**Kick-off: tripod-mounted slide for a field camera**

Crop researchers want spectral images of wheat plots without driving a vehicle over them. We will build a tripod-mounted linear slide that carries a line-scan camera past a plot at steady speed. Expect 50 a year. It is a mid-priced instrument: cost matters, but a spoiled season of data costs the user more.

**Use**
- Plots are 1.25 m wide, and one pass must cover that.
- The carriage takes 5 kg, camera head included. Scans run at up to 50 mm/s and the return at 100 mm/s.
- Under that load the camera's path stays within 2 mm of straight.
- The rail's top can be set anywhere from 1.1 to 1.7 m above the ground. At least 400 mm of this is fine adjustment with the load on, and it must not sink when the hand lets go.
- One person sets it up on uneven ground. One end of the rail may stand 60 mm above the other meanwhile, without harm.
- The camera looks level or up to 40 degrees down. Its line rate must follow travel, and scan speed must suit the distance to the crop.

**Carrying**
- At most 25 kg in all, no single load over 10 kg, nothing longer than 2 m.

**Given equipment**
- Imaging spectrograph, 84 x 70 x 62 mm, with C-mount lens and a 29 mm square Gigabit Ethernet detector.
- 24 V field battery, at most 50 W. The computer has USB and Ethernet.
- The operator can stop the motion from beside the computer while the camera keeps running.

**Environment**
- Dust, dew, showers, light frost to 40 °C.

We are a small instrument maker with general machining, sheet-metal, printing and electronics assembly. Outside firms offer casting, forging, moulding, extrusion, gear cutting, welding and finishing.

# The design

**1. What the plot asks of the machine**

The moving weight is 5 kg plus about 1.1 kg of carriage, so 60 N. I allow 140 N on one column, for the carriage at that end. Wipers, cable drag and a rail slightly off level should need about 25 N of drive force, an estimate to be tested.

**2. Two tripods, not one**

One central tripod is lighter. With short legs its feet stand 50 + 842 x sin 22° = 365 mm out, so the tipping line is only 183 mm from the column. At the end of a 1.25 m pass the load tips with 60 x (0.625 - 0.183) = 27 N m. About 120 N of remaining weight resists with 22 N m, so it falls over. Two tripods, 1,682 mm apart, keep the load between them. The rail lifts out of two lever-clamped saddles, so it travels as its own load.

**3. A shallow beam that hides its guide**

Two 20 mm steel shafts would sag 60 x 1682³ / (48 x 200,000 x 15,700) = 1.9 mm under the load alone, and weigh 9 kg. I choose a 6063 extrusion, 60 x 35 x 1,800 mm, with a 12 mm stainless profile guide sunk in it.
- Its second moment is about 84,000 mm⁴. The load sags it 60 x 1682³ / (48 x 69,000 x 84,000) = 1.0 mm, and its own weight adds about 0.5.
- Two guide blocks stand 110 mm apart. A thin strip roofs guide and belt, the carriage's keel reaches round it, and 18 holes drain the floor.
- The 33 guide threads are drilled through the guide itself. Pitch errors over 1.6 m would otherwise use up the screws' clearance. Beam and guide therefore stay a pair.

**4. Belt, reducer and stepper**

A 12 mm screw of 10 mm lead would turn at 600 rpm on the return. With a 10 mm core and 1.5 m between simple bearings it whirls near 530 rpm, so a belt wins.
- A 20-tooth pulley of 3 mm pitch moves 60 mm a turn. Through a 5:1 planetary reducer that is 12 mm a motor turn, or 500 rpm at 100 mm/s.
- The NEMA 17 stepper gives 0.17 N m there: 0.17 x 5 x 0.9 x 2π / 0.06 = 80 N against 25 N. At rest it gives about 130 N. Without the reducer, even its 0.28 N m at low speed gives only 29 N.
- Each strand is drawn to 140 N. At a stall the pulley can pull 410 N on its shaft. The front 608 bearing then takes 410 x 29 / 15.5 = 770 N, below its static rating of about 1,370 N.
- A 1,000-line encoder on the motor triggers the camera by travel and detects stalls.
- Inductive switches act at each end of travel, and rubber bumpers stop the carriage 1,430 mm apart.

**5. A column that stays where it is cranked**

A crank straight on the pinion would be driven back by 140 x 0.012 = 1.7 N m. I put a single-start worm ahead of it, with a lead angle of 4.8°, which locks itself at any friction above 0.08.
- One turn lifts π x 24 / 16 = 4.7 mm. The full 473 mm takes 100 turns, the price of a light crank.
- Lifting takes 0.35 N m, or 0.7 when dry: 6 to 12 N at the 58 mm crank. A disc clutch slips at about 1.1 N m and protects the teeth at the stops.

**6. Saddles that let one end go first**

One person cranks one column at a time. Rigid saddles would bend the rail, so each rocks on a 6 mm pin. At 2.9° the pins come 1682 x (1 - cos 2.9°) = 2.2 mm closer; the right pin's closed slot gives 3 mm that way.

**7. Legs for the coarse height**

The cranks' 473 mm don't cover the 600 mm range, so the legs telescope. A 60 x 16 tube slides in a 72 x 24 extrusion by 517 mm, which adds 517 x cos 22° = 479 mm. A knob presses a shoe with about 1,250 N. At a friction of 0.2 on two sides that holds 500 N, against about 70 N a leg. Twin braces run to a sliding collar, and a stop ring under it takes their pull when the legs are spread.

**8. Aiming and protecting the optics**

The head slides onto the carriage in a dovetail and hinges from 0 to 45°. Its star knob holds about 4 N m; a 5 kg head asks 49 x 0.057 = 2.8. Spectrograph, lens and detector hang on one dowelled plate. A range finder in a side pod gives the crop distance for setting the speed. Foam gaskets with brass stops seal the boxes.

**9. Plugs that do no harm in the wrong place**

A 1 m drag chain, anchored near mid-travel, carries sensor power and Ethernet. Slack on the floor feeds both supply and data leads as the rail rises. The M8 ports for limits, motor, encoder and sensor have 3, 4, 5 and 6 poles, so only the two limit leads can be swapped; the controller must therefore stop at either switch. The stop button, in a box on the supply lead, cuts only the motor's supply.

**How it is made at 50 a year**
- Milled 6061: hubs, gear housings, saddles, carriage, end blocks and sensor housing. Pockets have cutter-sized corners.
- Extruded 6063: beam, upper leg, lower leg and column. Each needs a die and one constant section.
- Moulded PA6-GF30: leg heads, 300 a year, with 0.6° of draft. That is few for a mould, which pays only over several years.
- Nylon powder printing: leg pistons, bushes and tips, motor hood and pan.
- Laser-cut sheet: covers, optical plate and, folded, the cable tray.
- Turned: shafts, bushes and sleeves. Rack, pinion and worm wheel go out for gear cutting.
- Bought: guide, motor, reducer, encoder, belt, pulleys, bearings, chain, feet, knobs and connectors.

**Order of assembly**
1. Build the legs, hang them on the hubs and add the braces.
2. Fit column, gears and worm in each housing, screw it down, then add crank and saddle.
3. Press each front bearing onto its shaft by the inner ring, then press the shaft into the rear bearing with that inner ring backed.
4. Clamp the belt on the bench, and lower the whole drive through the beam's slot.
5. Screw in the guide, tighten the carriage on its blocks, tension the belt and fit the strip.
6. Add switches, driver box and tray. Lay the rail in the saddles, slide on the head, fit the chain and plug in.

For service the head slides off and the driver's lid opens from below.

**Check against the brief**
- Pass of 1.25 m: met, about 1.4 m between switches.
- 5 kg, 50 and 100 mm/s: met by calculation, 80 N of drive against an estimated 25; the drag is to be tested.
- Path within 2 mm: not shown, and to be tested. The rail's sag alone takes 1.5 mm, 1.0 of it moving with the load, and the beam's twist under a tilted head comes on top, as do the extrusion's own bow and, in frost, its bending against the steel guide. These must be worked out; if they exceed 0.5 mm, the beam must be deeper. The low beam is the weak spot.
- Rail top 1.1 to 1.7 m: met, 0.96 to 1.91 m. Fine adjustment: met, 473 mm. That the greased worm never creeps is to be tested; a knob can lock the column besides, but if it creeps, the lead angle must be smaller.
- One person on uneven ground: to be tried; each leg adjusts by itself.
- Ends 60 mm apart: met, 79 mm. Beyond that the saddles meet their rims, and a crank can load a pin with an estimated 2.3 kN or more. The cranks aren't linked, so the user must alternate. This stays open: pin and saddle must be worked out for that load, or the cranks linked.
- Camera 0 to 40° down: met, 45°.
- Line rate by travel, and speed set by distance: to be tested with the controller's software. The encoder gives 4,000 counts in 12 mm.
- 25 kg: budgeted at 19 kg, though the wide legs may bring it near 22; to be weighed. Heaviest load: the rail, about 7.5 kg. Longest piece: 1.8 m.
- 50 W: 48 W at the 2 A limit, to be measured.
- Stop with the camera running: met, the button breaks only the motor's 24 V.
- Dust, dew, showers, frost and 40 °C: to be tested. First the lens, bare in front of its seal, needs a cover, and the motor's heat in its closed hood a sum.
- Mid-range price: not costed. The extrusion dies and the mould are the risk, and need quotes before release.

design.py (build123d, millimetres) builds the pieces and their assembly, and ends with product, the parts list, where each made piece names the folder of its shop programs. Its other words: bodies: what moves as one, the first standing still; joins: how the copies of a body hold; joints: a tree, each at 0 in the pose drawn; stops: copies that meet at the end of a range; loops: pins that close a linkage; couples: gears, screws, belts and cables; cables: drawn only; order: each copy with the way it comes from, and how far; show: about six seconds of the product at work; carries: the load of its use; yearly: how many are made in a year; spec: the ratings, loads, sizes and flows of such a product; drives: what moves each axis; tools: tool points with their payload. Part 1 of 4:

FILE: design.py
"""Field scanner: a belt-driven slide on two crank-up tripods carries a line-scan spectral camera past a crop."""

from functools import cache
from math import atan, atan2, cos, degrees, hypot, pi, radians, sin, sqrt, tan, acos

from build123d import *


X, Y, Z = Vector(1, 0, 0), Vector(0, 1, 0), Vector(0, 0, 1)
BASE = (Align.CENTER, Align.CENTER, Align.MIN)
CUT = Mode.SUBTRACT

# ---- Standard sizes
PITCH = {2: 0.4, 3: 0.5, 4: 0.7, 5: 0.8, 6: 1, 8: 1.25}
TAP_DRILL = {2: 1.6, 3: 2.5, 4: 3.3, 5: 4.2, 6: 5, 8: 6.8}
CLEAR = {2: 2.4, 3: 3.4, 4: 4.5, 5: 5.5, 6: 6.6, 8: 8.5}
COUNTERBORE = {3: 6, 4: 8, 5: 9.5}
CLOSE_M4, CLOSE_M8 = 4.2, 8.2
THREAD = {2: 4.6, 3: 7, 4: 10, 5: 10}  # usual depth of a blind thread
LEAD = 0.5  # lead-in of bores, seats and shaft ends
GASKET_T, GASKET_GAP, GASKET_STOP_D = 3, 2, 4.5  # closed-cell foam, squeezed by a third; the cover screws clamp on brass stops

# ---- Tripod: origin on the floor under the column, +x toward the crank
TRIPOD_X, TRIPOD_TURN = (-860, 822), (-60, 198)
LEG_TURNS = (0, 120, 240)
HUB_Z, HUB_D, HUB_T, HUB_BOSS_D, HUB_H = 820, 136, 8, 62, 56
LUG_REACH, LUG_HALF, LUG_H, FORK_HALF, FORK_ROOT = 58, 34, 34, 26.3, 31.5
PIVOT_R, PIVOT_DROP, PIVOT_D = 50, 23, 6.3
PIVOT_Z = HUB_Z - PIVOT_DROP
SPREAD, FOLDED = 22, 3  # a leg's angle from upright
KEY_TURN, KEY_DROP, KEY_TIP_R = 60, 45, 20
HUB_POCKET_R, HUB_POCKET_D, HUB_POCKET_DEPTH, HUB_WELL_R, HUB_WELL_D, HUB_WELL_TURN = 54.5, 22, 5.5, 35, 12, 48
TUBE_D, TUBE_WALL, TUBE_L = 50, 1.2, 416
TUBE_SEAT = TUBE_D + 0.4  # takes drawn tube as it is sold, with its coat
RING_T, RING_L, RING_BORE, TUBE_END_BORE, TUBE_END_L = 4, 10, 45.6, 48, 12

# Along a leg, measured down from its pivot
HEAD_W, HEAD_T, TONGUE_W, SHOULDER, HEAD_END, PLUG_END = 74, 26, 52, (16, 28), 54, 82
HEAD_PAD_W, HEAD_PAD_H, HEAD_PAD_S, RIVET_D, RIVET_S = 24, 2, 42, 4, (64, 76)
HEAD_CORE, HEAD_RIB_Y, RIVET_GRIP, LEG_PIN_Y, DRAFT = (17.5, 65.2), 9, 3.6, 16, 0.6
LEG_PLAY = (0.2, 0.3)  # a side, on the extrusion's thickness and width
UPPER_W, UPPER_T, UPPER_R, LEG_WALL, UPPER_END, FLUTE_Y = 72, 24, 8, 1.2, 752, 24
HEAD_RIVETS = [(Vector(0, side * UPPER_W / 2, -s), Y * side) for side in (-1, 1) for s in RIVET_S]
LOWER_W, LOWER_T, LOWER_R, LOWER_WALL, LOWER_TOP, LOWER_END = 60, 16, 4, 1, 134, 802
PISTON_TOP, PISTON_END, PISTON_PIN_S, STOP_PIN_S, BUSH_TOP, SPRING_PIN_D = 130, 156, 146, 250, 722, 4
CLAMP_TOP, CLAMP_END, CLAMP_WALL, CLAMP_KNOB_S, CLAMP_BOSS, CLAMP_HEEL = 732, 755, 2.5, 742, 45, 42
LEG_TRAVEL = [CLAMP_END - LOWER_END, BUSH_TOP - STOP_PIN_S - SPRING_PIN_D / 2]
PAD_D, PAD_L, PAD_Y, BRAKE_Y = 8, 3, 32.5, 26
TIP_PLUG, TIP_PIN_S, TIP_END, TIP_FLOOR, BALL_S, FOOT_D = 18, 793, 822, 10, 842, 76
BALL_Z = PIVOT_Z - BALL_S * cos(radians(SPREAD))
BRACE_S, BRACE_IN, BRACE_L, BRACE_D, BRACE_WALL, BRACE_FLAT, BRACE_TIP, BRACE_DRAIN = 747, 24, 560, 8, 1, 16, 7, (25, 1.5)
SLEEVE_D, SLEEVE_L, EYE_D, EYE_W, EYE_R = 7, 32, 7.2, 31.4, 7
COLLAR_D, COLLAR_H, COLLAR_PIN_R, COLLAR_BOSS, COLLAR_KNOB_Z, COLLAR_STUD = 58, 30, 38, 38, 6, 12
SKIRT_D, SKIRT_Z = 54, (-20, 30)  # so long a bore can't cock on the tube below a friction of 0.65
STOP_RING_D, STOP_RING_T, STOP_RING_EAR, STOP_RING_SCREW_R = 56, 8, (34, 7), 30  # set under the collar with the legs spread, it takes the braces' pull
LOCK_SHOE_R, LOCK_SHOE_W, LOCK_POCKET_D, LOCK_POCKET_H, LOCK_PLAY = 28.7, 24, 32, 20, 0.3  # the column's and the collar's knob each press a shoe that lies in a pocket of the bore
LOCK_POCKET_R = LOCK_SHOE_R + LOCK_PLAY - LOCK_POCKET_D / 2

# Column and its gearing; heights from the hub's top, but the column's foot from the floor
COLUMN_D, COLUMN_WALL, COLUMN_L, COLUMN_FOOT = 45, 1.5, 646, 442
NECK_D, NECK_L = 44.6, 55  # the extrusion's top is ground to size for its collar
GROOVE_W, GROOVE_FLOOR, GROOVE_BACK, KEYWAY_W, KEYWAY_FLOOR = 9, 16, 13, 6.4, 19.5
PLUG_T, PLUG_L, PLUG_SCREW_Z = 5, 16, 9
BUSH_FLANGE_D, BUSH_FLANGE_T, BUSH_L, BUSH_BORE, BUSH_SEAT = 56, 5, 14, 45.4, TUBE_D + 0.16
BARB, BARB_L, BARB_GROOVE, BARB_GROOVE_W = 0.55, 2.5, 0.8, 3
MODULE, GEAR_TEETH, GEAR_W, GEAR_X, GEAR_Z, BACKLASH = 1, 24, 8, 33, 26, 0.06
WORM_MODULE, WHEEL_TEETH = 1.5, 16  # 4.7 of lift a turn
BUSH_GROOVE_D, TUBE_GROOVE_D, TUBE_GROOVE_Z = TUBE_D + 0.1 + BARB_GROOVE, TUBE_END_BORE + BARB_GROOVE, RING_L - BARB_L - 0.2 - TUBE_L
GEAR_R, WHEEL_R, RACK_PITCH = MODULE * GEAR_TEETH / 2, WORM_MODULE * WHEEL_TEETH / 2, pi * MODULE
RACK_W, RACK_FROM, RACK_GAPS, RACK_END, RACK_SCREWS = 8, -109, 159, 26, (7, 17)
WORM_Y, WORM_R, WORM_IN, WORM_OUT, WORM_SHAFT_D, WORM_TIP_D, WORM_TIP_L = -16, 9, 5.5, 9, 10, 6, 6.5
WORM_Z = GEAR_Z + WHEEL_R + WORM_R
WORM_LEAD = pi * WORM_MODULE
HELIX = degrees(atan(WORM_MODULE / (2 * WORM_R)))
AXLE_D, AXLE_L, WHEEL_BORE, PINION_HUB_D = 6, 40, 12, 15
CASE_D, CASE_H, FLANGE_D, FLANGE_T, FLANGE_SEAT, FLANGE_SCREW_R, FLANGE_SCREW_TURNS = 66, 66, 93, 12, 7, 40, (30, 135, 240)
NOSE_X, NOSE_Y, NOSE_H, PILOT_DEPTH, COLUMN_LOCK_Z, COLUMN_STUD = 53, (-30, 13), 61, 22, 36, 10
VIAL_AT, VIAL_D, VIAL_H, VIAL_SEAT = (43, -6), 15, 6, (15.5, 1)
CASE_BOSS, CASE_BOSS_W = 36.5, 16  # carries the lock knob's thread
GEAR_ROOM_X, GEAR_ROOM_Y, GEAR_ROOM_H = (15, 50), (-23, 8), 42
WORM_BUSH_D, WORM_BUSH_L, WORM_BUSH_LIP = 22, 10.8, 2
THRUST_D, THRUST_FLANGE_D, THRUST_T = 8, 12, 1.5
WORM_BUSH_SEAT, THRUST_SEAT, PINION_BORE, AXLE_SEAT = WORM_BUSH_D + 0.06, THRUST_D + 0.04, AXLE_D + 0.03, AXLE_D - 0.02
CRANK_X, CRANK_T, CRANK_W, CRANK_R, CRANK_TURN, GRIP_D, GRIP_FLANGE_D, GRIP_FLANGE_T = 71, 8, 16, 58, 14, 13, 20, 1
# The crank drives through two keyed discs that a disc spring presses with 390 N. Lifting 140 N takes 0.35 N m, or 0.7 when dry; at a friction of 0.22 they slip at 1.1 N m,
# which limits the rack to 460 N and the wheel's teeth to 130 MPa at the stops. Worm, wheel and rack are greased, the discs dry.
CLUTCH_D, CLUTCH_T, CLUTCH_FLATS, CLUTCH_SPRING_H, CLUTCH_THREAD = 22.5, 1.5, 8, 0.8, 11

# Socket and saddle; heights from the rail's underside
SOCKET_D, SOCKET_BORE, SOCKET_H, SOCKET_TURN, SOCKET_SCREW_R = 62, NECK_D + 0.06, 56, (-75, 15), 26.8
SADDLE_SCREW_TURNS = (45, 135, 225, 315)
EAR_HALF, EAR_REACH, EAR_H, EAR_R, EAR_SCREW_Y, EAR_SCREW_Z, SLIT, SLIT_Y, SLIT_Z = 17, 45, 26, 7, -35, 13, 2, -8, 34
SADDLE_HALF, SADDLE_T, SADDLE_RECESS, SADDLE_RECESS_D, SADDLE_RELIEF, SADDLE_BACK = 37, 14, 2, 69, 1, 38
CHEEK_Y, CHEEK_H, POST_X, LIP_H = -49, 28, 22, 3.5
JAW_W, JAW_T, JAW_H, JAW_DIMPLE, JAW_DIMPLE_D, LEVER_Z, LEVER_TURN = 48, 7, 27, 5, 6.2, 11, (143, -26)  # the screw bears low, near the beam's floor
JAW_LEAD, JAW_TRAVEL, JAW_PIN_D, JAW_PIN_AT = 2, 2, 2, (3.3, -5)  # a pin in the groove of the lever's point keeps the jaw and draws it back
# Each saddle rocks on a pin, so that either column can stand 80 higher than the other; the right pin also slides along the rail
ROCK_D, ROCK_L, ROCK_Z, LEVEL = 6, 60, -7, [-2.9, 2.7]
TRUNNION_Z, TRUNNION_SPIGOT, RIB_X, RIB_Y, RIB_TOP, RIB_SLIDE = (-18, -13.6), 2, 8.5, 18, -1.5, 3
ROCK_SEAT, ROCK_BORE, ROCK_SLOT = ROCK_D - 0.02, ROCK_D + 0.03, ROCK_D + 0.06
ROCK_TRAVEL = (-RIB_SLIDE, 0.5)  # of the right pin in its slot
SADDLE_WINDOW, SADDLE_HOLE_D = ((14.5, 27.5), (-10, 10)), 12.5

# ---- Rail: origin in the middle of its underside
RAIL_Z, RAIL_L, RAIL_W, RAIL_H = 1108, 1800, 60, 35
END, SIDE = RAIL_L / 2, RAIL_W / 2
FLOOR, WALL, LIP_T, WEB, SLOT_HALF, LAND, SEAT = 4, 3, 2.5, 2, 14.5, 5, 4.5
NUT_SLOT_Z, NUT_SLOT_LIP, NUT_SLOT_DEPTH, NUT_SLOT_H = 17.5, 2, 7, 7.6  # takes M4 square nuts
GUIDE_L, GUIDE_W, GUIDE_H, GUIDE_PITCH = 1615, 12, 8, 25  # MGN12 profile guide
GUIDE_HOLES = [GUIDE_PITCH * k for k in range(-32, 33)]
GUIDE_SCREWS, GUIDE_CAP_T = GUIDE_HOLES[::2], 1.2
STRIP_HALF, STRIP_Y, STRIP_T, STRIP_SCREWS = 835, (-21, 6), 0.8, [(320 * k - 800, -17.5) for k in range(6)]  # a roof over guide and belt
STRIP_SLOT = 4.4  # its screws stand in short slots, which their heads cover
DRAIN_D, DRAINS = 5, [(190 * k, y, 0) for k in range(-4, 5) for y in (-20, 10.5)]
RUNNER_L, RUNNER_W, RUNNER_H, RUNNER_HOLES, RUNNER_X = 45.4, 27, 13, 10, 55  # MGN12H blocks
BLOCK_L, NOTCH_R = 70, 5.5
BLOCK_X = END - BLOCK_L
BLOCK_SCREWS = [(x, y) for x in (6, 62) for y in (-4, 23)]  # from a block's inner face
BLOCK_DOWELS = [(6, 9), (62, 9)]
DOWEL_D, DOWEL_L, DOWEL_SEAT = 4, 10, 3.98
DRIVE_X, IDLER_X, AXIS_Z, BELT_Y = -870, 855, 18.5, -19.5
BELT_W, BELT_T, BELT_PITCH, PULLEY_TEETH, PULLEY_D, PULLEY_W, PULLEY_FLANGE_D = 10, 1.26, 3, 20, 18.34, 13, 22  # 3GT belt
SHAFT_D, BEARING_D, BEARING_W, BEARING_Y, SHAFT_FLAT = 8, 22, 7, (-9.5, 6), 3.5  # 608 bearings
SEAT_END = BEARING_Y[1] + BEARING_W
PULLEY_Y = BELT_Y - PULLEY_W / 2
POCKET_Y, SHOULDER_D, RING_GROOVE_D, RING_GROOVE_W, CLIP_GROOVE_D, CLIP_GROOVE_W = -12, 18, 23, 1.1, 7.6, 0.9  # DIN 472 and DIN 471 grooves
DRIVE_SHAFT_END, IDLER_SHAFT_END, COUPLING_Y, COUPLING_L, COUPLING_ROOM_D = 27, 15.5, 16, 25, 25
MOUNT_Y, MOUNT_T, MOUNT_HALF, MOUNT_SCREW, MOUNT_DOWEL_X, MOUNT_HOLE_D, MOUNT_PILOT = 42, 8, 30, (25, 10), 25, 12, 2.5
PULLEY_ROOM, KEY_HOLE_D, SHAFT_FLAT_L = 12.5, 5, 11
SPACER_D, SPACER_BORE, SPACER_W = BEARING_D - 0.1, SHOULDER_D + 1, BEARING_Y[1] - BEARING_Y[0] - BEARING_W
REDUCER_L, REDUCER_HOLE_R, PILOT_D, MOTOR_W, MOTOR_L, MOTOR_HOLES, ENCODER_T = 33, 14, 22, 42.3, 40, 15.5, 12  # NEMA 17
REDUCER_Y = MOUNT_Y + MOUNT_T
MOTOR_Y = REDUCER_Y + REDUCER_L
MOTOR_LEADS = (MOTOR_L - 5, MOTOR_L + 6)  # motor's and encoder's, from the motor's face
HOOD_X, HOOD_HALF, HOOD_Z, HOOD_WALL, HOOD_NECK, HOOD_GROMMET_D, REDUCER_D = (-22, 30), 21.5, (-8.3, 55.3), 1.6, 7, 7, 36  # the room in the motor's cover
HOOD_EARS, HOOD_EAR_D, HOOD_EAR_T = [(-27, -3), (-27, 50), (35, -3), (22, 60.5)], 9, (3, 9)
CARRIER_X, CARRIER_BACK, CARRIER_TOP, BRIDGE_X, TENSION_Z, TENSION_SEAT = (-14, 24), 16, 14, 13, 7, 5  # from the idler's axis
IDLER_ROOM = (10, 56)
IDLER_LOCK = (875, -SIDE, 14)
BUMPER_D, BUMPER_L, BUMPER_Y, BUMPER_Z = 15, 20, -5.5, 21.5
SWITCH_X, SWITCH_Z, SWITCH_FACE = (-794, 626), -10, -39
PLATE_W, PLATE_Z, PLATE_T, PLATE_SCREW = 42, (-22, 28), 3, (14, 22)

# ---- Carriage: origin under its middle, level with the rail's underside
CARRIAGE_X, CARRIAGE_L, CARRIAGE_W, DECK_Z, DECK_TOP, DECK_T = -313, 190, 80, 38.5, 57, 3.5
RUNNER_TOP = SEAT + RUNNER_H
THROAT_Z, WEB_Y = 26.5, STRIP_Y[1] + 1  # the keel reaches round the cover strip
STROKE = BLOCK_X - BUMPER_L - CARRIAGE_L / 2  # each way from the rail's middle
CAP_T, CAP_H, CAP_SCREW = 8, 16.5, (8, 46)
LOCK_AT, LOCK_FLOOR, LOCK_RECESS_D, LOCK_LIFT, LOCK_STUD = (38, -24.5), 52, 44, 1, 20
PARK_AT, PARK_D = (CARRIAGE_X + LOCK_AT[0], LOCK_AT[1], RAIL_H), 6.5  # the transport lock's stud enters this hole in the beam
FLAG_X, FLAG_W, FLAG_T, FLAG_Z, FLAG_SCREWS_Z = -84, 14, 4, (-16, 57), (43, 52)
ANCHOR_HALF, ANCHOR_Y, ANCHOR_FOOT, ANCHOR_SCREW = 31, (-25.5, -7), 5.5, (27, -10.5)
BELT_BACK = AXIS_Z - PULLEY_D / 2 - BELT_T
GRIPPER_TEETH, GRIPPER_T, GRIPPER_GROOVE_D, GRIPPER_SCREWS, ANCHOR_LAND, ANCHOR_SLOT_Y = 15, 3, 2.5, (-17, 0, 17), 11.5, BELT_Y + BELT_W / 2 + 0.3
GRIPPER_L = GRIPPER_TEETH * BELT_PITCH
GRIPPER_SQUEEZE = 0.2  # the clamp meets the belt this much before it meets its land
OPTIC_X, SHOE_HALF, SHOE_Y, SHOE_H, SHOE_SCREW, SHOE_SET_Y, SHOE_SET_Z, SHOE_STOP_Y = -22, 38, 38, 13, (31, 6), 22, 8.5, 32
DOVETAIL_HALF, DOVETAIL_H, DOVETAIL_ANGLE, DOVETAIL_PLAY = 20, 8, 60, 0.4
SOLE_HALF, SOLE_Y, SOLE_T = 34, (-50, 36), 11
SOLE_POCKET, SOLE_WEB, SOLE_DRAIN = ((5 - SOLE_HALF, SOLE_HALF - 5), (SOLE_Y[0] + 4, SOLE_Y[1] - 10)), 3, (0, -42.5, 0)
SET_TIP, SET_NOTCH_W, SET_NOTCH_TOP = -15.5, 9, -1.5  # the set screws stand in notches of the tongue, so a slack sensor can't slide off

# ---- Sensor head: origin in the middle of its underside
HEAD_Y, HEAD_Z = -2, DECK_TOP + SHOE_H + SOLE_T
BOX_HALF, BOX_H, BOX_FRONT, BOX_BACK, BOX_R, BOX_WALL, COVER_T = 61, 162, -50, 40, 5, 3, 2
TILT, TILT_Z, TILT_R, TILT_LUG_X, TILT_LUG_SCREW, TILT_POST_X, TILT_POST_HALF, TILT_POST_SCREW = 45, 20, 15, (-38, -24), 10, (-24, -8), 14, 7
TILT_Y, TILT_POST_SEAT = BOX_BACK + TILT_R, 6.5
ROOM_R, LEDGE_R, LEDGE_Y, LEDGE_X, LEDGE_THREAD = 15, 10.5, 28, 44, 7.2
COVER_SCREWS = [(x, z) for x in (-56.5, 56.5) for z in (5, 81, 157)]
TYPE_PLATES = [(74, 34, 0, 113), (76, 24, 0, 15)]  # width, height, x, z
TYPE_PLATE_T = 0.5
OPTIC_Z, LENS_D, LENS_Y, LENS_BOSS_D, LENS_BOSS_H, SEAL_GROOVE_D, SEAL_GROOVE_W = 112, 32, 34, 46, 4, 35.2, 2.6
BENCH_HALF, BENCH_Z, BENCH_T, BENCH_SCREWS = 54, (70, 152), 4, [(x, z) for x in (-49, 49) for z in (94, 144)]
SPECTRO_HALF, SPECTRO_Z, SPECTRO_DEPTH, SPECTRO_SCREWS = 42, (78, 148), 62, [(x, z) for x in (-35, 35) for z in (85, 141)]
SPECTRO_NOSE_D, SPECTRO_DOWEL, BENCH_DOWELS, BENCH_WINDOW = 30, (35, OPTIC_Z), [(-49, 119), (49, 119)], ((0, 26), (80, 144))
DETECTOR_AT = (22, -18)
PCB_T, HEAD_PCB, HEAD_PCB_Z, HEAD_PCB_HOLE, SPACER_L = 1.6, (106, 30), 45, (49, 10), 4
POWER_SOCKET, DATA_SOCKET = (8, 36), (-33, 65)  # y, z on the right wall; x, z on the back
POD_W, POD_Y, POD_Z, POD_BACK, POD_SCREW, POD_BOLT_Z, POD_COVER_T, POD_WIRE = 50, (-26, 4), 119, 8, (20.5, 14), 18, 2, (-20, 0)
FINDER_SCREWS, POD_WIRE_D, WINDOW_D, WINDOW_T = (-13, 13), 6, 20, 2

# ---- Cable tray and drag chain
SHEET = 1
TRAY_X, TRAY_FLANGE_X, TRAY_FOOT, TRAY_Z, TRAY_BACK, TRAY_TOP = (-790, 785), -530, 10, 36, 76, 49
TRAY_SCREWS = [-440 + 240 * k for k in range(6)]
TRAY_TAB_W, TRAY_SKIRT = 40, 26
RUNOUT_X, RUNOUT_FLANGE_X, RUNOUT_SCREWS, RUNOUT_SCREW_Z, RUNOUT_T = (TRAY_X[1] + 1, END), 864, (872, 884), 26, 1.5  # carries the chain past the tray's end
TRAY_CLAMPS, GROMMET_X, GROMMET_D = (-775, -420, 30), -490, 18
LINK, LINK_H, LINK_W, LINK_ROOM, LINK_PIN, LINKS, BEND_LINKS, UPPER_LINKS, DROOP = 20, 10, 20, 14, 3, 50, 4, 31, 0.42
CHAIN_Y, CHAIN_END_X, CHAIN_SCREWS, CABLE_D, LANE = 57, 80, (19, 28), 5, 3
BRACKET_T, BRACKET_X, BRACKET_TOP_X, BRACKET_SCREWS, BRACKET_CLAMP_X = 2, (28, 94), 73, [(38, 52), (86, 52)], 38
CLEAT_L, CLEAT_W, CLEAT_H, CLEAT_SCREW, CLEAT_RAMP = 16, 28, 7, 9, (4, 1.4)

# ---- Driver box: origin on the rail's back, level with its underside
DRIVER_X, DRIVER_HALF, DRIVER_W, DRIVER_Z, DRIVER_WALL, DRIVER_ROOF, LID_T = -665, 70, 70, (3.5, 33), 3, 2, 1.5
DRIVER_EAR, DRIVER_EAR_T, DRIVER_SCREW_X = 95, 4, 89
LID_SCREWS = [(x, y) for x in (-65.8, 0, 65.8) for y in (4.2, 65.8)]
PCB, PCB_AT, PCB_HOLE, PCB_THREAD = (108, 50), (-1, 35, 24), (50, 20), 5.5
END_SOCKETS_Y, SOCKET_Z, BACK_SOCKETS = (19, 38), 13, [(-35, 11), (-15, 23)]
POLES = {"limit": 3, "motor": 4, "encoder": 5, "sensor": 6}  # each kind of M8 port has its own, so that no plug fits where it would do harm
PCB_PLUGS = {"supply": (-48, -7), "left limit": (-48, 7.5), "motor": (-26, -20), "encoder": (-4.75, -20), "stop": (34, -20), "sensor": (48, -7), "right limit": (48, 7.5)}
HEAD_PCB_PLUGS = {"supply": (36, -4), "finder": (24, 8), "detector": (6, -9)}

# ---- Stop station: on the supply lead, where the operator stands
STOP_AT, STOP_TURN, STOP_BOX, STOP_GLAND_L = (-1230, -660), 60, (65, 50, 45), 20
STOP_GLANDS = [((side * STOP_BOX[0] / 2, y, 12), X * side) for side, y in ((1, 0), (-1, -12), (-1, 12))]  # to the rail, the battery and the computer
BIGHT_AT, BIGHT_R, BIGHT_RUNS = (-1520, -410), 60, (240, 420)  # slack of both leads on the floor, which the rail takes up as it rises


# ---------------------------------------------------------------- features


def aim(at, along):
    """The place at a point, with its z along a direction."""
    return Plane(origin=at, z_dir=along).location


def polar(r, turn, z=0):
    return Vector(r * cos(radians(turn)), r * sin(radians(turn)), z)


def corners(a, b):
    return [(i * a, j * b) for i in (-1, 1) for j in (-1, 1)]


def rod(at, along, d, length, mode=Mode.ADD):
    with Locations(aim(at, along)):
        Cylinder(d / 2, length, align=BASE, mode=mode)


def hexagon(at, along, flats, length, mode=Mode.ADD):
    with BuildSketch(Plane(origin=at, z_dir=along)) as outline:
        RegularPolygon(flats / 2, 6, major_radius=False)
    extrude(outline.sketch, length, mode=mode)


def block(x, y, z, r=0, along=Z, mode=Mode.ADD):
    """A cuboid between limits, with its edges along one axis rounded."""
    x, y, z = sorted(x), sorted(y), sorted(z)
    plane, u, v, w = (Plane.XY, x, y, z) if along is Z else (Plane.YZ, y, z, x) if along is X else (Plane.ZX, z, x, y)
    with BuildSketch(plane.offset(w[0])) as outline:
        with Locations((sum(u) / 2, sum(v) / 2)):
            RectangleRounded(u[1] - u[0], v[1] - v[0], r) if r else Rectangle(u[1] - u[0], v[1] - v[0])
    extrude(outline.sketch, w[1] - w[0], mode=mode)


def round_inside(r):
    """Rounds the inside corners of the sketch's outline for the cutter."""
    for amount in (r, -r):
        offset(amount=amount)


def prism(section, z0, z1, mode=Mode.ADD):
    extrude(Pos(0, 0, z0) * section, z1 - z0, dir=Z, mode=mode)


def slab(points, y0, y1, mode=Mode.ADD):
    """An outline of (x, z) points, drawn along y."""
    with BuildSketch(Plane.XZ.offset(-y0)) as outline:
        Polygon(*points, align=None)
    extrude(outline.sketch, y1 - y0, dir=Y, mode=mode)


def turned(points, mode=Mode.ADD):
    """An outline of (diameter, z) points, revolved about z."""
    with BuildSketch(Plane.XZ) as outline:
        Polygon(*[(d / 2, z) for d, z in points], align=None)
    revolve(outline.sketch, Axis.Z, mode=mode)


def holes(points, along, d, depth, lead=0):
    for at in points:
        rod(at, along, d, depth, CUT)
        if lead:
            with Locations(aim(at, along)):
                Cone(d / 2 + lead, d / 2, lead, align=BASE, mode=CUT)


def tapped(points, along, m, depth=None):
    """Blind threads, drilled three pitches deeper."""
    depth = depth or THREAD[m]
    holes(points, along, m, depth)
    holes(points, along, TAP_DRILL[m], depth + 3 * PITCH[m])


def counterbored(points, along, m, seat, depth):
    holes(points, along, COUNTERBORE[m], seat)
    holes(points, along, CLEAR[m], depth)


def countersunk(points, along, m, depth):
    holes(points, along, CLEAR[m], depth, lead=(2.24 * m - CLEAR[m]) / 2)  # ISO 10642 head


def barb(seat, end, way):
    """The ramp, crest and catch at the end of a snap-in bush."""
    return [(seat - 0.5, end), (seat + BARB, end + way * (BARB_L - 0.5)), (seat + BARB, end + way * BARB_L), (seat, end + way * BARB_L)]


def bush_groove(top):
    holes([(0, 0, top - BUSH_L + BARB_L + 0.2)], -Z, BUSH_GROOVE_D, BARB_GROOVE_W)


def lock_pocket(turn, z):
    holes([polar(LOCK_POCKET_R, turn, z - LOCK_POCKET_H / 2)], Z, LOCK_POCKET_D, LOCK_POCKET_H)


def lock_shoe(tube):
    """A crescent on +x that lies against a tube of this diameter."""
    back = LOCK_POCKET_D / 2
    with BuildPart() as shoe:
        with BuildSketch() as outline:
            with Locations((LOCK_SHOE_R - back, 0)):
                Circle(back)
            Rectangle(2 * TUBE_D, LOCK_SHOE_W, mode=Mode.INTERSECT)
            Circle(tube / 2, mode=CUT)
        extrude(outline.sketch, LOCK_POCKET_H / 2 - LOCK_PLAY, both=True)
    return shoe.part


def bearing_seat(depth):
    """H7 seat along y for two 608 bearings, with its shoulder and circlip groove."""
    holes([(0, POCKET_Y, 0)], Y, BEARING_D, SEAT_END - POCKET_Y, LEAD)
    holes([(0, SEAT_END, 0)], Y, SHOULDER_D, depth - SEAT_END)
    holes([(0, BEARING_Y[0], 0)], -Y, RING_GROOVE_D, RING_GROOVE_W)


@cache
def upper_section(inset=0, narrower=0):
    """The upper leg's outline, with two flutes in each broad face."""
    with BuildSketch() as section:
        RectangleRounded(UPPER_T - 2 * inset, UPPER_W - 2 * (inset + narrower), UPPER_R - inset)
        with Locations(corners(UPPER_T / 2 + 1.4, FLUTE_Y)):
            Circle(2 + inset, mode=CUT)
    return section.sketch


@cache
def lower_section(inset=0):
    with BuildSketch() as section:
        RectangleRounded(LOWER_T - 2 * inset, LOWER_W - 2 * inset, LOWER_R - inset)
    return section.sketch


@cache
def column_bore(play=0):
    wall = COLUMN_WALL + play
    with BuildSketch() as section:
        Circle(COLUMN_D / 2 - wall)
        with Locations((GROOVE_BACK - play, 0)):
            Rectangle(COLUMN_D, GROOVE_W + 2 * wall, align=(Align.MIN, Align.CENTER), mode=CUT)
        with Locations(Rot(0, 0, KEY_TURN) * Pos(KEYWAY_FLOOR - wall, 0)):
            Rectangle(COLUMN_D, KEYWAY_W + 2 * wall, align=(Align.MIN, Align.CENTER), mode=CUT)
        fillet(section.vertices(), 0.5)
    return section.sketch


@cache
def gear_section(module, teeth):
    """Involute teeth of 20 degrees, one of them centred on +x."""
    pressure, pitch = radians(20), module * teeth / 2
    base, root, tip = pitch * cos(pressure), pitch - 1.25 * module, pitch + module

    def half(r):
        roll = acos(min(base / r, 1))
        return degrees((pi * module / 2 - BACKLASH) / (2 * pitch) + tan(pressure) - pressure - tan(roll) + roll)

    step = 360 / teeth
    with BuildSketch() as section:
        with BuildLine():
            for turn in (k * step for k in range(teeth)):
                for side in (-1, 1):
                    Line(polar(root, turn + side * half(root)), polar(base, turn + side * half(base)))
                    ThreePointArc(*[polar(r, turn + side * half(r)) for r in (base, pitch, tip)])
                ThreePointArc(*[polar(tip, turn + side * half(tip)) for side in (-1, 0, 1)])
                Line(polar(root, turn + half(root)), polar(root, turn + step - half(root)))
        make_face()
    return section.sketch


@cache
def sleeve(outer, inner, length):
    with BuildPart() as piece:
        turned([(inner, 0), (outer, 0), (outer, length), (inner, length)])
    return piece.part


# ---------------------------------------------------------------- tripod


@cache
def make_hub():
    with BuildPart() as hub:
        turned([(0, 0), (HUB_D - 3, 0), (HUB_D, -1.5), (HUB_D, -HUB_T), (0, -HUB_T)])
        with BuildSketch(Plane.XY.offset(-LUG_H)) as forks:
            with PolarLocations(LUG_REACH / 2, len(LEG_TURNS)):
                Rectangle(LUG_REACH, 2 * LUG_HALF)
            fillet(forks.vertices().filter_by(lambda v: hypot(v.X, v.Y) < LUG_REACH), 12)
            with PolarLocations(FORK_ROOT + LUG_REACH / 2, len(LEG_TURNS)):
                RectangleRounded(LUG_REACH, 2 * FORK_HALF, 5.5, mode=CUT)
        extrude(amount=LUG_H - HUB_T)
        rod((0, 0, -HUB_H), Z, HUB_BOSS_D, HUB_H - LUG_H)
        holes([(0, 0, -HUB_H)], Z, TUBE_SEAT, HUB_H - BUSH_L, LEAD)
        holes([(0, 0, 0)], -Z, TUBE_D + 0.1, BUSH_L, LEAD)
        bush_groove(0)
        holes([polar(HUB_POCKET_R, turn + KEY_TURN, -HUB_T) for turn in LEG_TURNS], Z, HUB_POCKET_D, HUB_POCKET_DEPTH)
        holes([polar(HUB_WELL_R, turn + side * HUB_WELL_TURN) for turn in LEG_TURNS for side in (-1, 1)], -Z, HUB_WELL_D, LUG_H + 1)
        holes([polar(FLANGE_SCREW_R, turn) for turn in FLANGE_SCREW_TURNS], -Z, 5, HUB_T + 2)
        for turn in LEG_TURNS:
            across = polar(1, turn + 90)
            holes([polar(PIVOT_R, turn, -PIVOT_DROP) - across * LUG_HALF], across, PIVOT_D, 2 * LUG_HALF)
            holes([(0, 0, -KEY_DROP)], polar(1, turn + KEY_TURN), 6, HUB_BOSS_D)
    return hub.part


@cache
def make_centre_tube():
    with BuildPart() as tube:
        add(sleeve(TUBE_D, TUBE_D - 2 * TUBE_WALL, -TUBE_L))
        holes([(0, 0, -TUBE_L)], Z, TUBE_END_BORE, TUBE_END_L)
        holes([(0, 0, TUBE_GROOVE_Z)], Z, TUBE_GROOVE_D, BARB_GROOVE_W)
        holes([(0, 0, BUSH_L - KEY_DROP)], polar(1, KEY_TURN), PIVOT_D, TUBE_D)
    return tube.part


@cache
def make_column_bush():
    with BuildPart() as bush:
        turned([(BUSH_BORE, -BUSH_L), *barb(BUSH_SEAT, -BUSH_L, 1), (BUSH_SEAT, 0), (BUSH_FLANGE_D, 0), (BUSH_FLANGE_D, BUSH_FLANGE_T - 1),
                (BUSH_FLANGE_D - 2, BUSH_FLANGE_T), (BUSH_BORE + 1, BUSH_FLANGE_T), (BUSH_BORE, BUSH_FLANGE_T - LEAD)])
    return bush.part


@cache
def make_tube_ring():
    with BuildPart() as ring:  # guards the tube's end, and steadies the column when it is low
        turned([(RING_BORE, -RING_T), (TUBE_D, -RING_T), (TUBE_D, 0), (TUBE_END_BORE, 0), *barb(TUBE_END_BORE, RING_L, -1)[::-1], (RING_BORE + 0.8, RING_L), (RING_BORE, RING_L - 2)])
    return ring.part


@cache
def leg_head_moulding():
    """Parted at the shoulder that the leg tube stands against; the core is drawn out through the plug."""
    crown, slope = PIVOT_DROP - HUB_T, tan(radians(DRAFT))

    def stop(angle, run):
        """A point of the face that lies against the hub when the leg stands at this angle."""
        return crown * sin(radians(angle)) + run * cos(radians(angle)), crown * cos(radians(angle)) - run * sin(radians(angle))

    def skin(sections):
        for thick, width, r, s in sections:
            with BuildSketch(Plane.XY.offset(-s), mode=Mode.PRIVATE) as section:
                RectangleRounded(thick, width, r)
            yield section.sketch

    def outer(s):
        return HEAD_T - 2 * slope * (HEAD_END - s)

    def core(s):
        return HEAD_CORE[0] - 2 * slope * (PLUG_END - s)

    with BuildPart() as tongue:
        loft(list(skin([(outer(s), TONGUE_W - 2 * slope * (SHOULDER[0] - s), 3, s) for s in (SHOULDER[0], -crown - 1)])))
        slab([(HEAD_T / 2, -HEAD_END), (HEAD_T / 2, 10), stop(SPREAD, 6), stop(SPREAD, 0), stop(FOLDED, 0), stop(FOLDED, -9), (-HEAD_T / 2, 8), (-HEAD_T / 2, -HEAD_END)],
             -HEAD_W / 2, HEAD_W / 2, Mode.INTERSECT)
    with BuildPart() as hollow:
        loft(list(skin([(core(s), width, r, s) for width, r, s in ((HEAD_CORE[1], 5, PLUG_END), (HEAD_CORE[1] - 1.2, 5, SHOULDER[1] + 2), (TONGUE_W - 8, 1.5, SHOULDER[0] + 2),
                                                                   (TONGUE_W - 8.6, 1.5, 5 - crown))])), ruled=True)
        for y in (-HEAD_RIB_Y, HEAD_RIB_Y):
            with BuildSketch(Plane.XY.offset(-PLUG_END)):
                with Locations((0, y)):
                    Rectangle(HEAD_T, 1.6)
            extrude(amount=PLUG_END + crown, taper=-DRAFT, mode=CUT)
    with BuildPart() as head:
        loft(list(skin([(outer(s), width, r, s) for width, r, s in ((HEAD_W, 9, HEAD_END), (HEAD_W - 1, 9, SHOULDER[1]), (TONGUE_W, 3, SHOULDER[0]))])), ruled=True)
        add(tongue.part)
        with BuildSketch(Plane.XY.offset(-HEAD_END)) as pad:
            with Locations((HEAD_T / 2, 0)):
                RectangleRounded(2 * HEAD_PAD_H, HEAD_PAD_W, 1.5)
        extrude(pad.sketch, HEAD_END - HEAD_PAD_S, taper=2)
        with BuildSketch(Plane.XY.offset(-HEAD_END)) as pad_core:
            with Locations((HEAD_T / 2 - HEAD_PAD_H / 2, 0)):
                RectangleRounded(HEAD_PAD_H, HEAD_PAD_W - 4, 0.8)
        extrude(pad_core.sketch, HEAD_END - HEAD_PAD_S - 2, taper=1, mode=CUT)
        loft([Pos(0, 0, -s) * upper_section(LEG_WALL + LEG_PLAY[0] + slope * (s - HEAD_END), LEG_PLAY[1] - LEG_PLAY[0]) for s in (HEAD_END, PLUG_END)], ruled=True)
        add(hollow.part, mode=CUT)
    return head.part


@cache
def make_leg_head():
    with BuildPart() as head:
        add(leg_head_moulding())
        holes([(0, -HEAD_W / 2, 0)], Y, PIVOT_D, HEAD_W)
        for at, out in HEAD_RIVETS:
            holes([at], -out, RIVET_D + 0.1, RIVET_GRIP + 1)
    return head.part


@cache
def make_upper_leg():
    with BuildPart() as leg:
        prism(upper_section(), -UPPER_END, -HEAD_END)
        prism(upper_section(LEG_WALL), -UPPER_END, -HEAD_END, CUT)
        holes([(0, -UPPER_W / 2, -s) for s in RIVET_S], Y, RIVET_D + 0.1, UPPER_W)
        holes([(0, 0, -CLAMP_KNOB_S)], Y, CLEAR[8], UPPER_W)
        holes([(0, 0, -CLAMP_KNOB_S)], -Y, CLOSE_M4, UPPER_W)
    return leg.part


LOWER_PINS = [(-LOWER_T / 2, y, -s) for y, s in ((0, PISTON_PIN_S), (0, STOP_PIN_S), (-LEG_PIN_Y, TIP_PIN_S), (LEG_PIN_Y, TIP_PIN_S))]


@cache
def make_lower_leg():
    with BuildPart() as leg:
        prism(lower_section(), -LOWER_END, -LOWER_TOP)
        prism(lower_section(LOWER_WALL), -LOWER_END, -LOWER_TOP, CUT)
        holes(LOWER_PINS, X, SPRING_PIN_D, LOWER_T)
    return leg.part


@cache
def make_leg_piston():
    with BuildPart() as piston:
        prism(upper_section(LEG_WALL + 0.3), -PISTON_END, -PISTON_TOP)
        chamfer(piston.edges().group_by(Axis.Z)[-1], LEAD)
        prism(lower_section(-0.15), -PISTON_END, -LOWER_TOP, CUT)
        prism(lower_section(2), -LOWER_TOP, -PISTON_TOP, CUT)
        holes([(-UPPER_T / 2, 0, -PISTON_PIN_S)], X, SPRING_PIN_D, UPPER_T)
    return piston.part


@cache
def make_leg_bush():
    with BuildPart() as bush:
        prism(upper_section(LEG_WALL + 0.15), -UPPER_END, -BUSH_TOP)
        chamfer(bush.edges().group_by(Axis.Z)[-1], LEAD)
        prism(lower_section(-0.3), -UPPER_END, -BUSH_TOP, CUT)
        block((-UPPER_T, UPPER_T), (BRAKE_Y - 0.8, UPPER_W), (-UPPER_END, -CLAMP_TOP), mode=CUT)
        holes([(0, 0, -CLAMP_KNOB_S)], -Y, CLOSE_M4, UPPER_W)
    return bush.part


@cache
def make_clamp_shoe():
    with BuildPart() as shoe:  # spreads the knob's 1250 N over the corners of the thin lower leg
        prism(upper_section(LEG_WALL + 0.4), -UPPER_END, -CLAMP_TOP - 0.4)
        prism(lower_section(), -UPPER_END, -CLAMP_TOP, CUT)
        block((-UPPER_T, UPPER_T), (-UPPER_W, BRAKE_Y), (-UPPER_END, -CLAMP_TOP), mode=CUT)
        holes([(0, PAD_Y, -CLAMP_KNOB_S)], Y, CLEAR[8], PAD_L)
    return shoe.part


@cache
def make_leg_clamp():
    t, w, r = UPPER_T + 2 * LEG_PLAY[0], UPPER_W + 2 * LEG_PLAY[1], UPPER_R + LEG_PLAY[0]
    with BuildPart() as clamp:
        with BuildSketch(Plane.XY.offset(-CLAMP_END)) as band:
            RectangleRounded(t + 2 * CLAMP_WALL, w + 2 * CLAMP_WALL, r + CLAMP_WALL)
            with Locations((0, (CLAMP_BOSS - CLAMP_HEEL) / 2)):
                RectangleRounded(t + 2 * CLAMP_WALL, CLAMP_BOSS + CLAMP_HEEL, r + CLAMP_WALL)
        extrude(amount=CLAMP_END - CLAMP_TOP)
        block((-BRACE_IN - EYE_R, 0), (-EYE_W / 2, EYE_W / 2), (-CLAMP_END, EYE_R - BRACE_S), 1)
        fillet(clamp.edges().filter_by(Axis.Z).sort_by_distance((-t / 2, 0, -BRACE_S))[:2], 2.7)
        block((-BRACE_IN - 2 * EYE_R, -BRACE_IN + EYE_R), (-9, 9), (-CLAMP_END, -CLAMP_TOP), 5.5, mode=CUT)
        block((-t / 2, t / 2), (-w / 2, w / 2), (-UPPER_END, -CLAMP_TOP), r, mode=CUT)
        prism(lower_section(-1), -CLAMP_END, -UPPER_END, CUT)
        holes([(0, 0, -CLAMP_KNOB_S)], Y, 6, CLAMP_BOSS)
        holes([(0, 0, -CLAMP_KNOB_S)], -Y, 4, CLAMP_HEEL)
        holes([(-BRACE_IN, -EYE_W / 2, -BRACE_S)], Y, EYE_D, EYE_W)
    return clamp.part


@cache
def make_clamp_pad():
    with BuildPart() as pad:
        turned([(0, 0), (PAD_D, 0), (PAD_D, PAD_L - LEAD), (PAD_D - 1, PAD_L), (0, PAD_L)])
    return pad.part


@cache
def make_leg_tip():
    with BuildPart() as tip:
        for thick, width, s in ((LOWER_T + 5, LOWER_W + 2, LOWER_END), (LOWER_T, 20, TIP_END)):
            with BuildSketch(Plane.XY.offset(-s)):
                RectangleRounded(thick, width, LOWER_R + 1)
        loft()
        prism(lower_section(LOWER_WALL + 0.15), -LOWER_END, TIP_PLUG - LOWER_END)
        chamfer(tip.edges().group_by(Axis.Z)[-1], LEAD)
        holes([(-LOWER_T / 2, y, -TIP_PIN_S) for y in (-LEG_PIN_Y, LEG_PIN_Y)], X, SPRING_PIN_D, LOWER_T)
        holes([(0, 0, -TIP_END)], Z, 12.2, TIP_FLOOR)
        with BuildSketch(Plane.XY.offset(TIP_FLOOR - 0.3 - TIP_END)):  # pocket for an ISO 4032 M8 nut, which tightens on the spacer alone
            RegularPolygon(6.65, 6, major_radius=False, rotation=30)
        extrude(amount=TIP_END - LOWER_END, mode=CUT)
        block((-LOWER_T, LOWER_T), (-8, 8), (-LOWER_END, TIP_PLUG - LOWER_END), mode=CUT)
    return tip.part


@cache
def make_brace_rod():
    """A tube with both ends pressed flat; its eyes lie at z = 0 and z = -BRACE_L."""
    wide, blend, bore = pi * (BRACE_D - BRACE_WALL) / 2 + BRACE_WALL, 1.2 * BRACE_D, BRACE_D - 2 * BRACE_WALL
    flat = BRACE_TIP - BRACE_FLAT
    with BuildPart() as brace:
        with BuildSketch(Plane.XY.offset(flat)) as pressed:
            SlotOverall(wide, 2 * BRACE_WALL)
        extrude(amount=BRACE_FLAT)
        with BuildSketch(Plane.XY.offset(flat - blend), mode=Mode.PRIVATE) as round_end:
            Circle(BRACE_D / 2)
        loft([pressed.sketch, round_end.sketch], ruled=True)
        with Locations((0, 0, -BRACE_L / 2)):
            add(sleeve(BRACE_D, bore, BRACE_L / 2 + flat - blend))
        with BuildSketch(Plane.XY.offset(flat)):
            SlotOverall(wide - 2 * BRACE_WALL, 0.1)
        with BuildSketch(Plane.XY.offset(flat - blend)):
            Circle(bore / 2)
        loft(ruled=True, mode=CUT)
        holes([(0, -BRACE_WALL, 0)], Y, CLOSE_M4, 2 * BRACE_WALL)
        holes([(0, -BRACE_D / 2, -BRACE_DRAIN[0])], Y, BRACE_DRAIN[1], BRACE_D)  # drains the anodising bath
        mirror(about=Plane.XY.offset(-BRACE_L / 2))
    return brace.part


@cache
def make_pivot_sleeve():
    with BuildPart() as pivot:
        turned([(CLOSE_M4, 0), (SLEEVE_D, 0), (SLEEVE_D, SLEEVE_L - 0.3), (SLEEVE_D - 0.6, SLEEVE_L), (CLOSE_M4, SLEEVE_L)])
    return pivot.part


@cache
def make_brace_collar():
    with BuildPart() as collar:
        for lugs, height in ((0, COLLAR_H), (len(LEG_TURNS), 2 * EYE_R)):
            with BuildSketch(Plane.XY.offset(-EYE_R)) as outline:
                Circle(COLLAR_D / 2)
                with Locations(polar(COLLAR_BOSS - 18, KEY_TURN)):
                    Circle(18)
                if lugs:
                    with PolarLocations((COLLAR_PIN_R + EYE_R) / 2, lugs):
                        Rectangle(COLLAR_PIN_R + EYE_R, EYE_W)
                round_inside(3.2)
            extrude(amount=height)
        rod((0, 0, SKIRT_Z[0]), Z, SKIRT_D, SKIRT_Z[1] - SKIRT_Z[0])
        holes([(0, 0, SKIRT_Z[1])], -Z, TUBE_SEAT, SKIRT_Z[1] - SKIRT_Z[0], LEAD)
        lock_pocket(KEY_TURN, COLLAR_KNOB_Z)
        holes([(0, 0, COLLAR_KNOB_Z)], polar(1, KEY_TURN), 6, COLLAR_D)
        for turn in LEG_TURNS:
            across = polar(1, turn + 90)
            holes([polar(COLLAR_PIN_R, turn) - across * (EYE_W / 2)], across, EYE_D, EYE_W)
    return collar.part


@cache
def make_collar_shoe():
    return lock_shoe(TUBE_D)


@cache
def make_column_shoe():
    return lock_shoe(COLUMN_D)

@cache
def make_stop_ring():
    reach, half = STOP_RING_EAR
    with BuildPart() as ring:
        with BuildSketch() as outline:
            Circle(STOP_RING_D / 2)
            Rectangle(reach, 2 * half, align=(Align.MIN, Align.CENTER))
            fillet(outline.vertices().group_by(Axis.X)[-1], 1)
            Circle(TUBE_D / 2 + 0.03, mode=CUT)
            Rectangle(reach, SLIT, align=(Align.MIN, Align.CENTER), mode=CUT)
        extrude(amount=STOP_RING_T)
        holes([(STOP_RING_SCREW_R, 0, STOP_RING_T / 2)], Y, CLEAR[3], half)
        holes([(STOP_RING_SCREW_R, 0, STOP_RING_T / 2)], -Y, 3, half)
    return ring.part


RACK_SPAN = (RACK_FROM * RACK_PITCH, (RACK_FROM + RACK_GAPS - 1) * RACK_PITCH)  # first and last gap, from the pinion's axis
RACK_ENDS = (round(RACK_SPAN[0]) - RACK_END, round(RACK_SPAN[1]) + RACK_END)
RACK_HOLES = [z for s in RACK_SCREWS for z in (RACK_ENDS[0] + s, RACK_ENDS[1] - s)]
RACK_Z, RACK_LINE = HUB_Z + GEAR_Z - COLUMN_FOOT, GEAR_X - GEAR_R


@cache
def column_section():
    with BuildSketch() as section:
        Circle(COLUMN_D / 2)
        with Locations((GROOVE_FLOOR, 0)):
            Rectangle(COLUMN_D, GROOVE_W, align=(Align.MIN, Align.CENTER), mode=CUT)
        with Locations(Rot(0, 0, KEY_TURN) * Pos(KEYWAY_FLOOR, 0)):
            Rectangle(COLUMN_D, KEYWAY_W, align=(Align.MIN, Align.CENTER), mode=CUT)
        fillet(section.vertices(), 0.4)
        add(column_bore(), mode=CUT)
    return section.sketch


@cache
def make_column():
    with BuildPart() as column:
        prism(column_section(), 0, COLUMN_L)
        with Locations((0, 0, COLUMN_L - NECK_L)):
            add(sleeve(TUBE_D, NECK_D, NECK_L), mode=CUT)
        holes([(GROOVE_FLOOR, 0, RACK_Z + z) for z in RACK_HOLES], -X, 3, GROOVE_FLOOR - GROOVE_BACK)
        holes([(GROOVE_FLOOR, 0, PLUG_SCREW_Z)], -X, CLEAR[3], GROOVE_FLOOR - GROOVE_BACK)
    return column.part


@cache
def make_column_plug():
    with BuildPart() as plug:  # closes the keyway, and so ends the lift
        rod((0, 0, 0), -Z, COLUMN_D, PLUG_T)
        chamfer(plug.edges().group_by(Axis.Z)[0], 1)
        prism(column_bore(0.2), 0, PLUG_L)
        holes([(-7, 0, PLUG_L)], -Z, 18, PLUG_L + PLUG_T)
        holes([(GROOVE_BACK, 0, PLUG_SCREW_Z)], -X, 2.3, GROOVE_BACK)
    return plug.part


@cache
def make_rack():
    top, root, flank = RACK_LINE + MODULE, RACK_LINE - 1.25 * MODULE, tan(radians(20))
    gap = [(x, side * (RACK_PITCH / 4 + (x - RACK_LINE) * flank)) for x, side in ((top, -1), (root, -1), (root, 1), (top, 1))]
    teeth = [(x, RACK_SPAN[0] + k * RACK_PITCH + z) for k in range(RACK_GAPS) for x, z in gap]
    with BuildPart() as rack:
        slab([(GROOVE_FLOOR, RACK_ENDS[0]), (top, RACK_ENDS[0]), *teeth, (top, RACK_ENDS[1]), (GROOVE_FLOOR, RACK_ENDS[1])], -RACK_W / 2, RACK_W / 2)
        countersunk([(top, 0, z) for z in RACK_HOLES], -X, 3, top - GROOVE_FLOOR)
    return rack.part


@cache
def make_gear_housing():
    with BuildPart() as housing:
        for d, height in ((FLANGE_D, FLANGE_T), (CASE_D, NOSE_H)):
            with BuildSketch():
                Circle(d / 2)
                with Locations((NOSE_X / 2, sum(NOSE_Y) / 2)):
                    RectangleRounded(NOSE_X, NOSE_Y[1] - NOSE_Y[0], 2)
                RectangleRounded(CASE_BOSS_W, CASE_BOSS, 2, align=(Align.CENTER, Align.MAX))
                round_inside(8.5)
            extrude(amount=height)
        turned([(0, NOSE_H), (CASE_D, NOSE_H), (CASE_D, CASE_H - 1.5), (CASE_D - 3, CASE_H), (0, CASE_H)])
        holes([(0, 0, CASE_H)], -Z, TUBE_D + 0.1, CASE_H, LEAD)
        bush_groove(CASE_H)
        holes([(0, 0, 0)], Z, BUSH_FLANGE_D + 0.1, PILOT_DEPTH, LEAD)
        block(GEAR_ROOM_X, GEAR_ROOM_Y, (0, GEAR_ROOM_H), 5.5, mode=CUT)
        counterbored([polar(FLANGE_SCREW_R, turn, FLANGE_T) for turn in FLANGE_SCREW_TURNS], -Z, 5, FLANGE_SEAT, FLANGE_T)
        holes([(GEAR_X, NOSE_Y[0], GEAR_Z)], Y, AXLE_SEAT, CASE_D)
        holes([(NOSE_X, WORM_Y, WORM_Z)], -X, WORM_BUSH_D, NOSE_X - GEAR_X + WORM_IN + THRUST_T, LEAD)
        holes([(GEAR_X, WORM_Y, WORM_Z)], -X, THRUST_D, 20)
        holes([(*VIAL_AT, NOSE_H)], -Z, *VIAL_SEAT)
        lock_pocket(-90, COLUMN_LOCK_Z)
        holes([(0, 0, COLUMN_LOCK_Z)], -Y, 8, CASE_D)
    return housing.part


PINION_Y = (GEAR_ROOM_Y[0] + 0.2, GEAR_ROOM_Y[1] - 0.2)
PINION_OUTLINE = [(WHEEL_BORE - 1, PINION_Y[0]), (WHEEL_BORE + 0.04, PINION_Y[0] + 1), (WHEEL_BORE + 0.04, WORM_Y + GEAR_W / 2), (PINION_HUB_D, WORM_Y + GEAR_W / 2),
                  (PINION_HUB_D, -GEAR_W / 2), (2 * (GEAR_R + MODULE), -GEAR_W / 2), (2 * (GEAR_R + MODULE), GEAR_W / 2), (PINION_HUB_D, GEAR_W / 2), (PINION_HUB_D, PINION_Y[1])]


@cache
def make_pinion():
    with BuildPart() as pinion:  # its long hub is knurled for the worm wheel
        turned([(PINION_BORE, PINION_Y[0]), *[p for p in PINION_OUTLINE if p[0] <= PINION_HUB_D], (PINION_BORE, PINION_Y[1])])
        prism(gear_section(MODULE, GEAR_TEETH), -GEAR_W / 2, GEAR_W / 2)
        holes([(0, 0, -GEAR_W / 2)], Z, PINION_BORE, GEAR_W)
    return pinion.part


@cache
def make_worm_wheel():
    twist = degrees(GEAR_W * tan(radians(HELIX)) / WHEEL_R)
    with BuildPart() as wheel:
        add(Solid.extrude_linear_with_rotation((Pos(0, 0, -GEAR_W / 2) * Rot(0, 0, -twist / 2) * gear_section(WORM_MODULE, WHEEL_TEETH)).face(), (0, 0, 0), Z * GEAR_W, twist))
        holes([(0, 0, GEAR_W / 2)], -Z, WHEEL_BORE, GEAR_W, LEAD)
    return wheel.part


CLUTCH_SEAT = CRANK_X - GEAR_X - CLUTCH_T
WORM_END = CLUTCH_SEAT + 2 * CLUTCH_T + CRANK_T + CLUTCH_SPRING_H
WORM_OUTLINE = [(WORM_TIP_D - 1.06, -WORM_IN - WORM_TIP_L), (WORM_TIP_D - 0.06, LEAD - WORM_IN - WORM_TIP_L), (WORM_TIP_D - 0.06, -WORM_IN), (2 * (WORM_R + WORM_MODULE), -WORM_IN),
                (2 * (WORM_R + WORM_MODULE), WORM_OUT), (WORM_SHAFT_D - 0.06, WORM_OUT), (WORM_SHAFT_D - 0.06, WORM_END - LEAD), (WORM_SHAFT_D - 1.06, WORM_END)]
WORM_ROOT, WORM_ROOT_W = WORM_R - 1.25 * WORM_MODULE, 1


@cache
def make_worm():
    rim = WORM_R + 1.2 * WORM_MODULE
    mouth, start = WORM_ROOT_W / 2 + (rim - WORM_ROOT) * tan(radians(20)), -2 * WORM_LEAD
    with BuildPart() as groove:
        with BuildLine():
            Helix(WORM_LEAD, WORM_LEAD, WORM_R)
        with BuildSketch(Plane.XZ):
            Polygon((WORM_ROOT, -WORM_ROOT_W / 2), (rim, -mouth), (rim, mouth), (WORM_ROOT, WORM_ROOT_W / 2), align=None)
        sweep(is_frenet=True)
    with BuildPart() as worm:  # single start, right hand, self-locking
        turned([(0, WORM_OUTLINE[0][1]), *WORM_OUTLINE, (0, WORM_END)])
        for k in range(5):
            add(Pos(0, 0, start + k * WORM_LEAD) * Rot(0, 0, 180) * groove.part, mode=CUT)
        for side in (-1, 1):
            block((-WORM_R, WORM_R), (side * CLUTCH_FLATS / 2, side * WORM_R), (CLUTCH_SEAT, WORM_END), mode=CUT)
        tapped([(0, 0, WORM_END)], -Z, 5, CLUTCH_THREAD)
    return worm.part


@cache
def make_clutch_disc():
    with BuildPart() as disc:
        with BuildSketch(mode=Mode.PRIVATE) as bore:
            Circle(WORM_SHAFT_D / 2 + 0.1)
            Rectangle(CLUTCH_D, CLUTCH_FLATS + 0.3, mode=Mode.INTERSECT)
        rod((0, 0, 0), Z, CLUTCH_D, CLUTCH_T)
        prism(bore.sketch, 0, CLUTCH_T, CUT)
    return disc.part


@cache
def make_worm_bush():
    with BuildPart() as bush:
        turned([(WORM_SHAFT_D + 1, -WORM_BUSH_L), (WORM_BUSH_SEAT - 1, -WORM_BUSH_L), (WORM_BUSH_SEAT, LEAD - WORM_BUSH_L), (WORM_BUSH_SEAT, 0), (WORM_BUSH_D + 2, 0),
                (WORM_BUSH_D + 2, WORM_BUSH_LIP), (WORM_SHAFT_D, WORM_BUSH_LIP), (WORM_SHAFT_D, LEAD - WORM_BUSH_L)])
    return bush.part


THRUST_OUTLINE = [(THRUST_SEAT - 0.6, -WORM_TIP_L), (THRUST_SEAT, LEAD - WORM_TIP_L), (THRUST_SEAT, -THRUST_T), (THRUST_FLANGE_D, -THRUST_T), (THRUST_FLANGE_D, 0)]


@cache
def make_thrust_bush():
    with BuildPart() as bush:  # carries the worm's tip, and the load that pushes the worm inward
        turned([(WORM_TIP_D, -WORM_TIP_L), *THRUST_OUTLINE, (WORM_TIP_D, 0)])
    return bush.part


@cache
def make_crank_arm():
    with BuildPart() as arm:
        with BuildSketch():
            with Locations((-CRANK_R / 2, 0)):
                SlotCenterToCenter(CRANK_R, CRANK_W)
        extrude(amount=CRANK_T)
        holes([(0, 0, 0)], Z, WORM_SHAFT_D, CRANK_T, LEAD)
        holes([(-CRANK_R, 0, 0)], Z, 4, CRANK_T)
    return arm.part


@cache
def make_crank_grip():
    with BuildPart() as grip:
        turned([(EYE_D, 0), (GRIP_D, 0), (GRIP_D, EYE_W - 1.5), (GRIP_D - 3, EYE_W), (EYE_D, EYE_W)])
    return grip.part


@cache
def make_column_collar():
    with BuildPart() as socket:
        rod((0, 0, 0), Z, SOCKET_D, SOCKET_H)
        block((-EAR_HALF, EAR_HALF), (-EAR_REACH, 0), (0, EAR_H))
        fillet(socket.edges().filter_by(Axis.Z).filter_by_position(Axis.Y, 1 - EAR_REACH, -1), 3.2)
        fillet(socket.edges().filter_by(Axis.X).group_by(Axis.Y)[0], EAR_R)
        holes([(0, 0, 0)], Z, SOCKET_BORE, SOCKET_H, LEAD)
        block((-SLIT / 2, SLIT / 2), (-EAR_REACH, 0), (0, SOCKET_H), mode=CUT)
        block((-SOCKET_D, SOCKET_D), (-EAR_REACH, SLIT_Y), (SLIT_Z, SLIT_Z + SLIT), mode=CUT)  # frees the jaws from the screwed ring
        holes([(0, EAR_SCREW_Y, EAR_SCREW_Z)], X, CLEAR[8], EAR_HALF)
        holes([(0, EAR_SCREW_Y, EAR_SCREW_Z)], -X, 8, EAR_HALF)
        tapped([polar(SOCKET_SCREW_R, turn - SOCKET_TURN[1], SOCKET_H) for turn in SADDLE_SCREW_TURNS], -Z, 4)
    return socket.part


SADDLE_SCREWS = [polar(SOCKET_SCREW_R, turn, TRUNNION_Z[1]) for turn in SADDLE_SCREW_TURNS]


def trunnion_body():
    """A lid for the collar, which stands on the column's end, with a rib for the saddle's pin."""
    low, high = TRUNNION_Z
    end = low - TRUNNION_SPIGOT
    turned([(0, end), (NECK_D - 2 * LEAD, end), (NECK_D, end + LEAD), (NECK_D, low), (SOCKET_D, low), (SOCKET_D, high), (0, high)])
    block((-RIB_X, RIB_X), (-RIB_Y, RIB_Y), (high, RIB_TOP), 3)
    holes(SADDLE_SCREWS, -Z, CLEAR[4], high - low)


@cache
def make_trunnion():
    with BuildPart() as trunnion:
        trunnion_body()
        holes([(0, RIB_Y, ROCK_Z)], -Y, ROCK_BORE, 2 * RIB_Y)
    return trunnion.part


@cache
def make_floating_trunnion():
    with BuildPart() as trunnion:  # its slot is closed at both ends, as the pin pulls upward when the saddle meets the rim
        trunnion_body()
        with BuildSketch(Plane.XZ):
            with Locations((sum(ROCK_TRAVEL) / 2, ROCK_Z)):
                SlotCenterToCenter(ROCK_TRAVEL[1] - ROCK_TRAVEL[0], ROCK_SLOT)
        extrude(amount=RIB_Y, both=True, mode=CUT)
    return trunnion.part
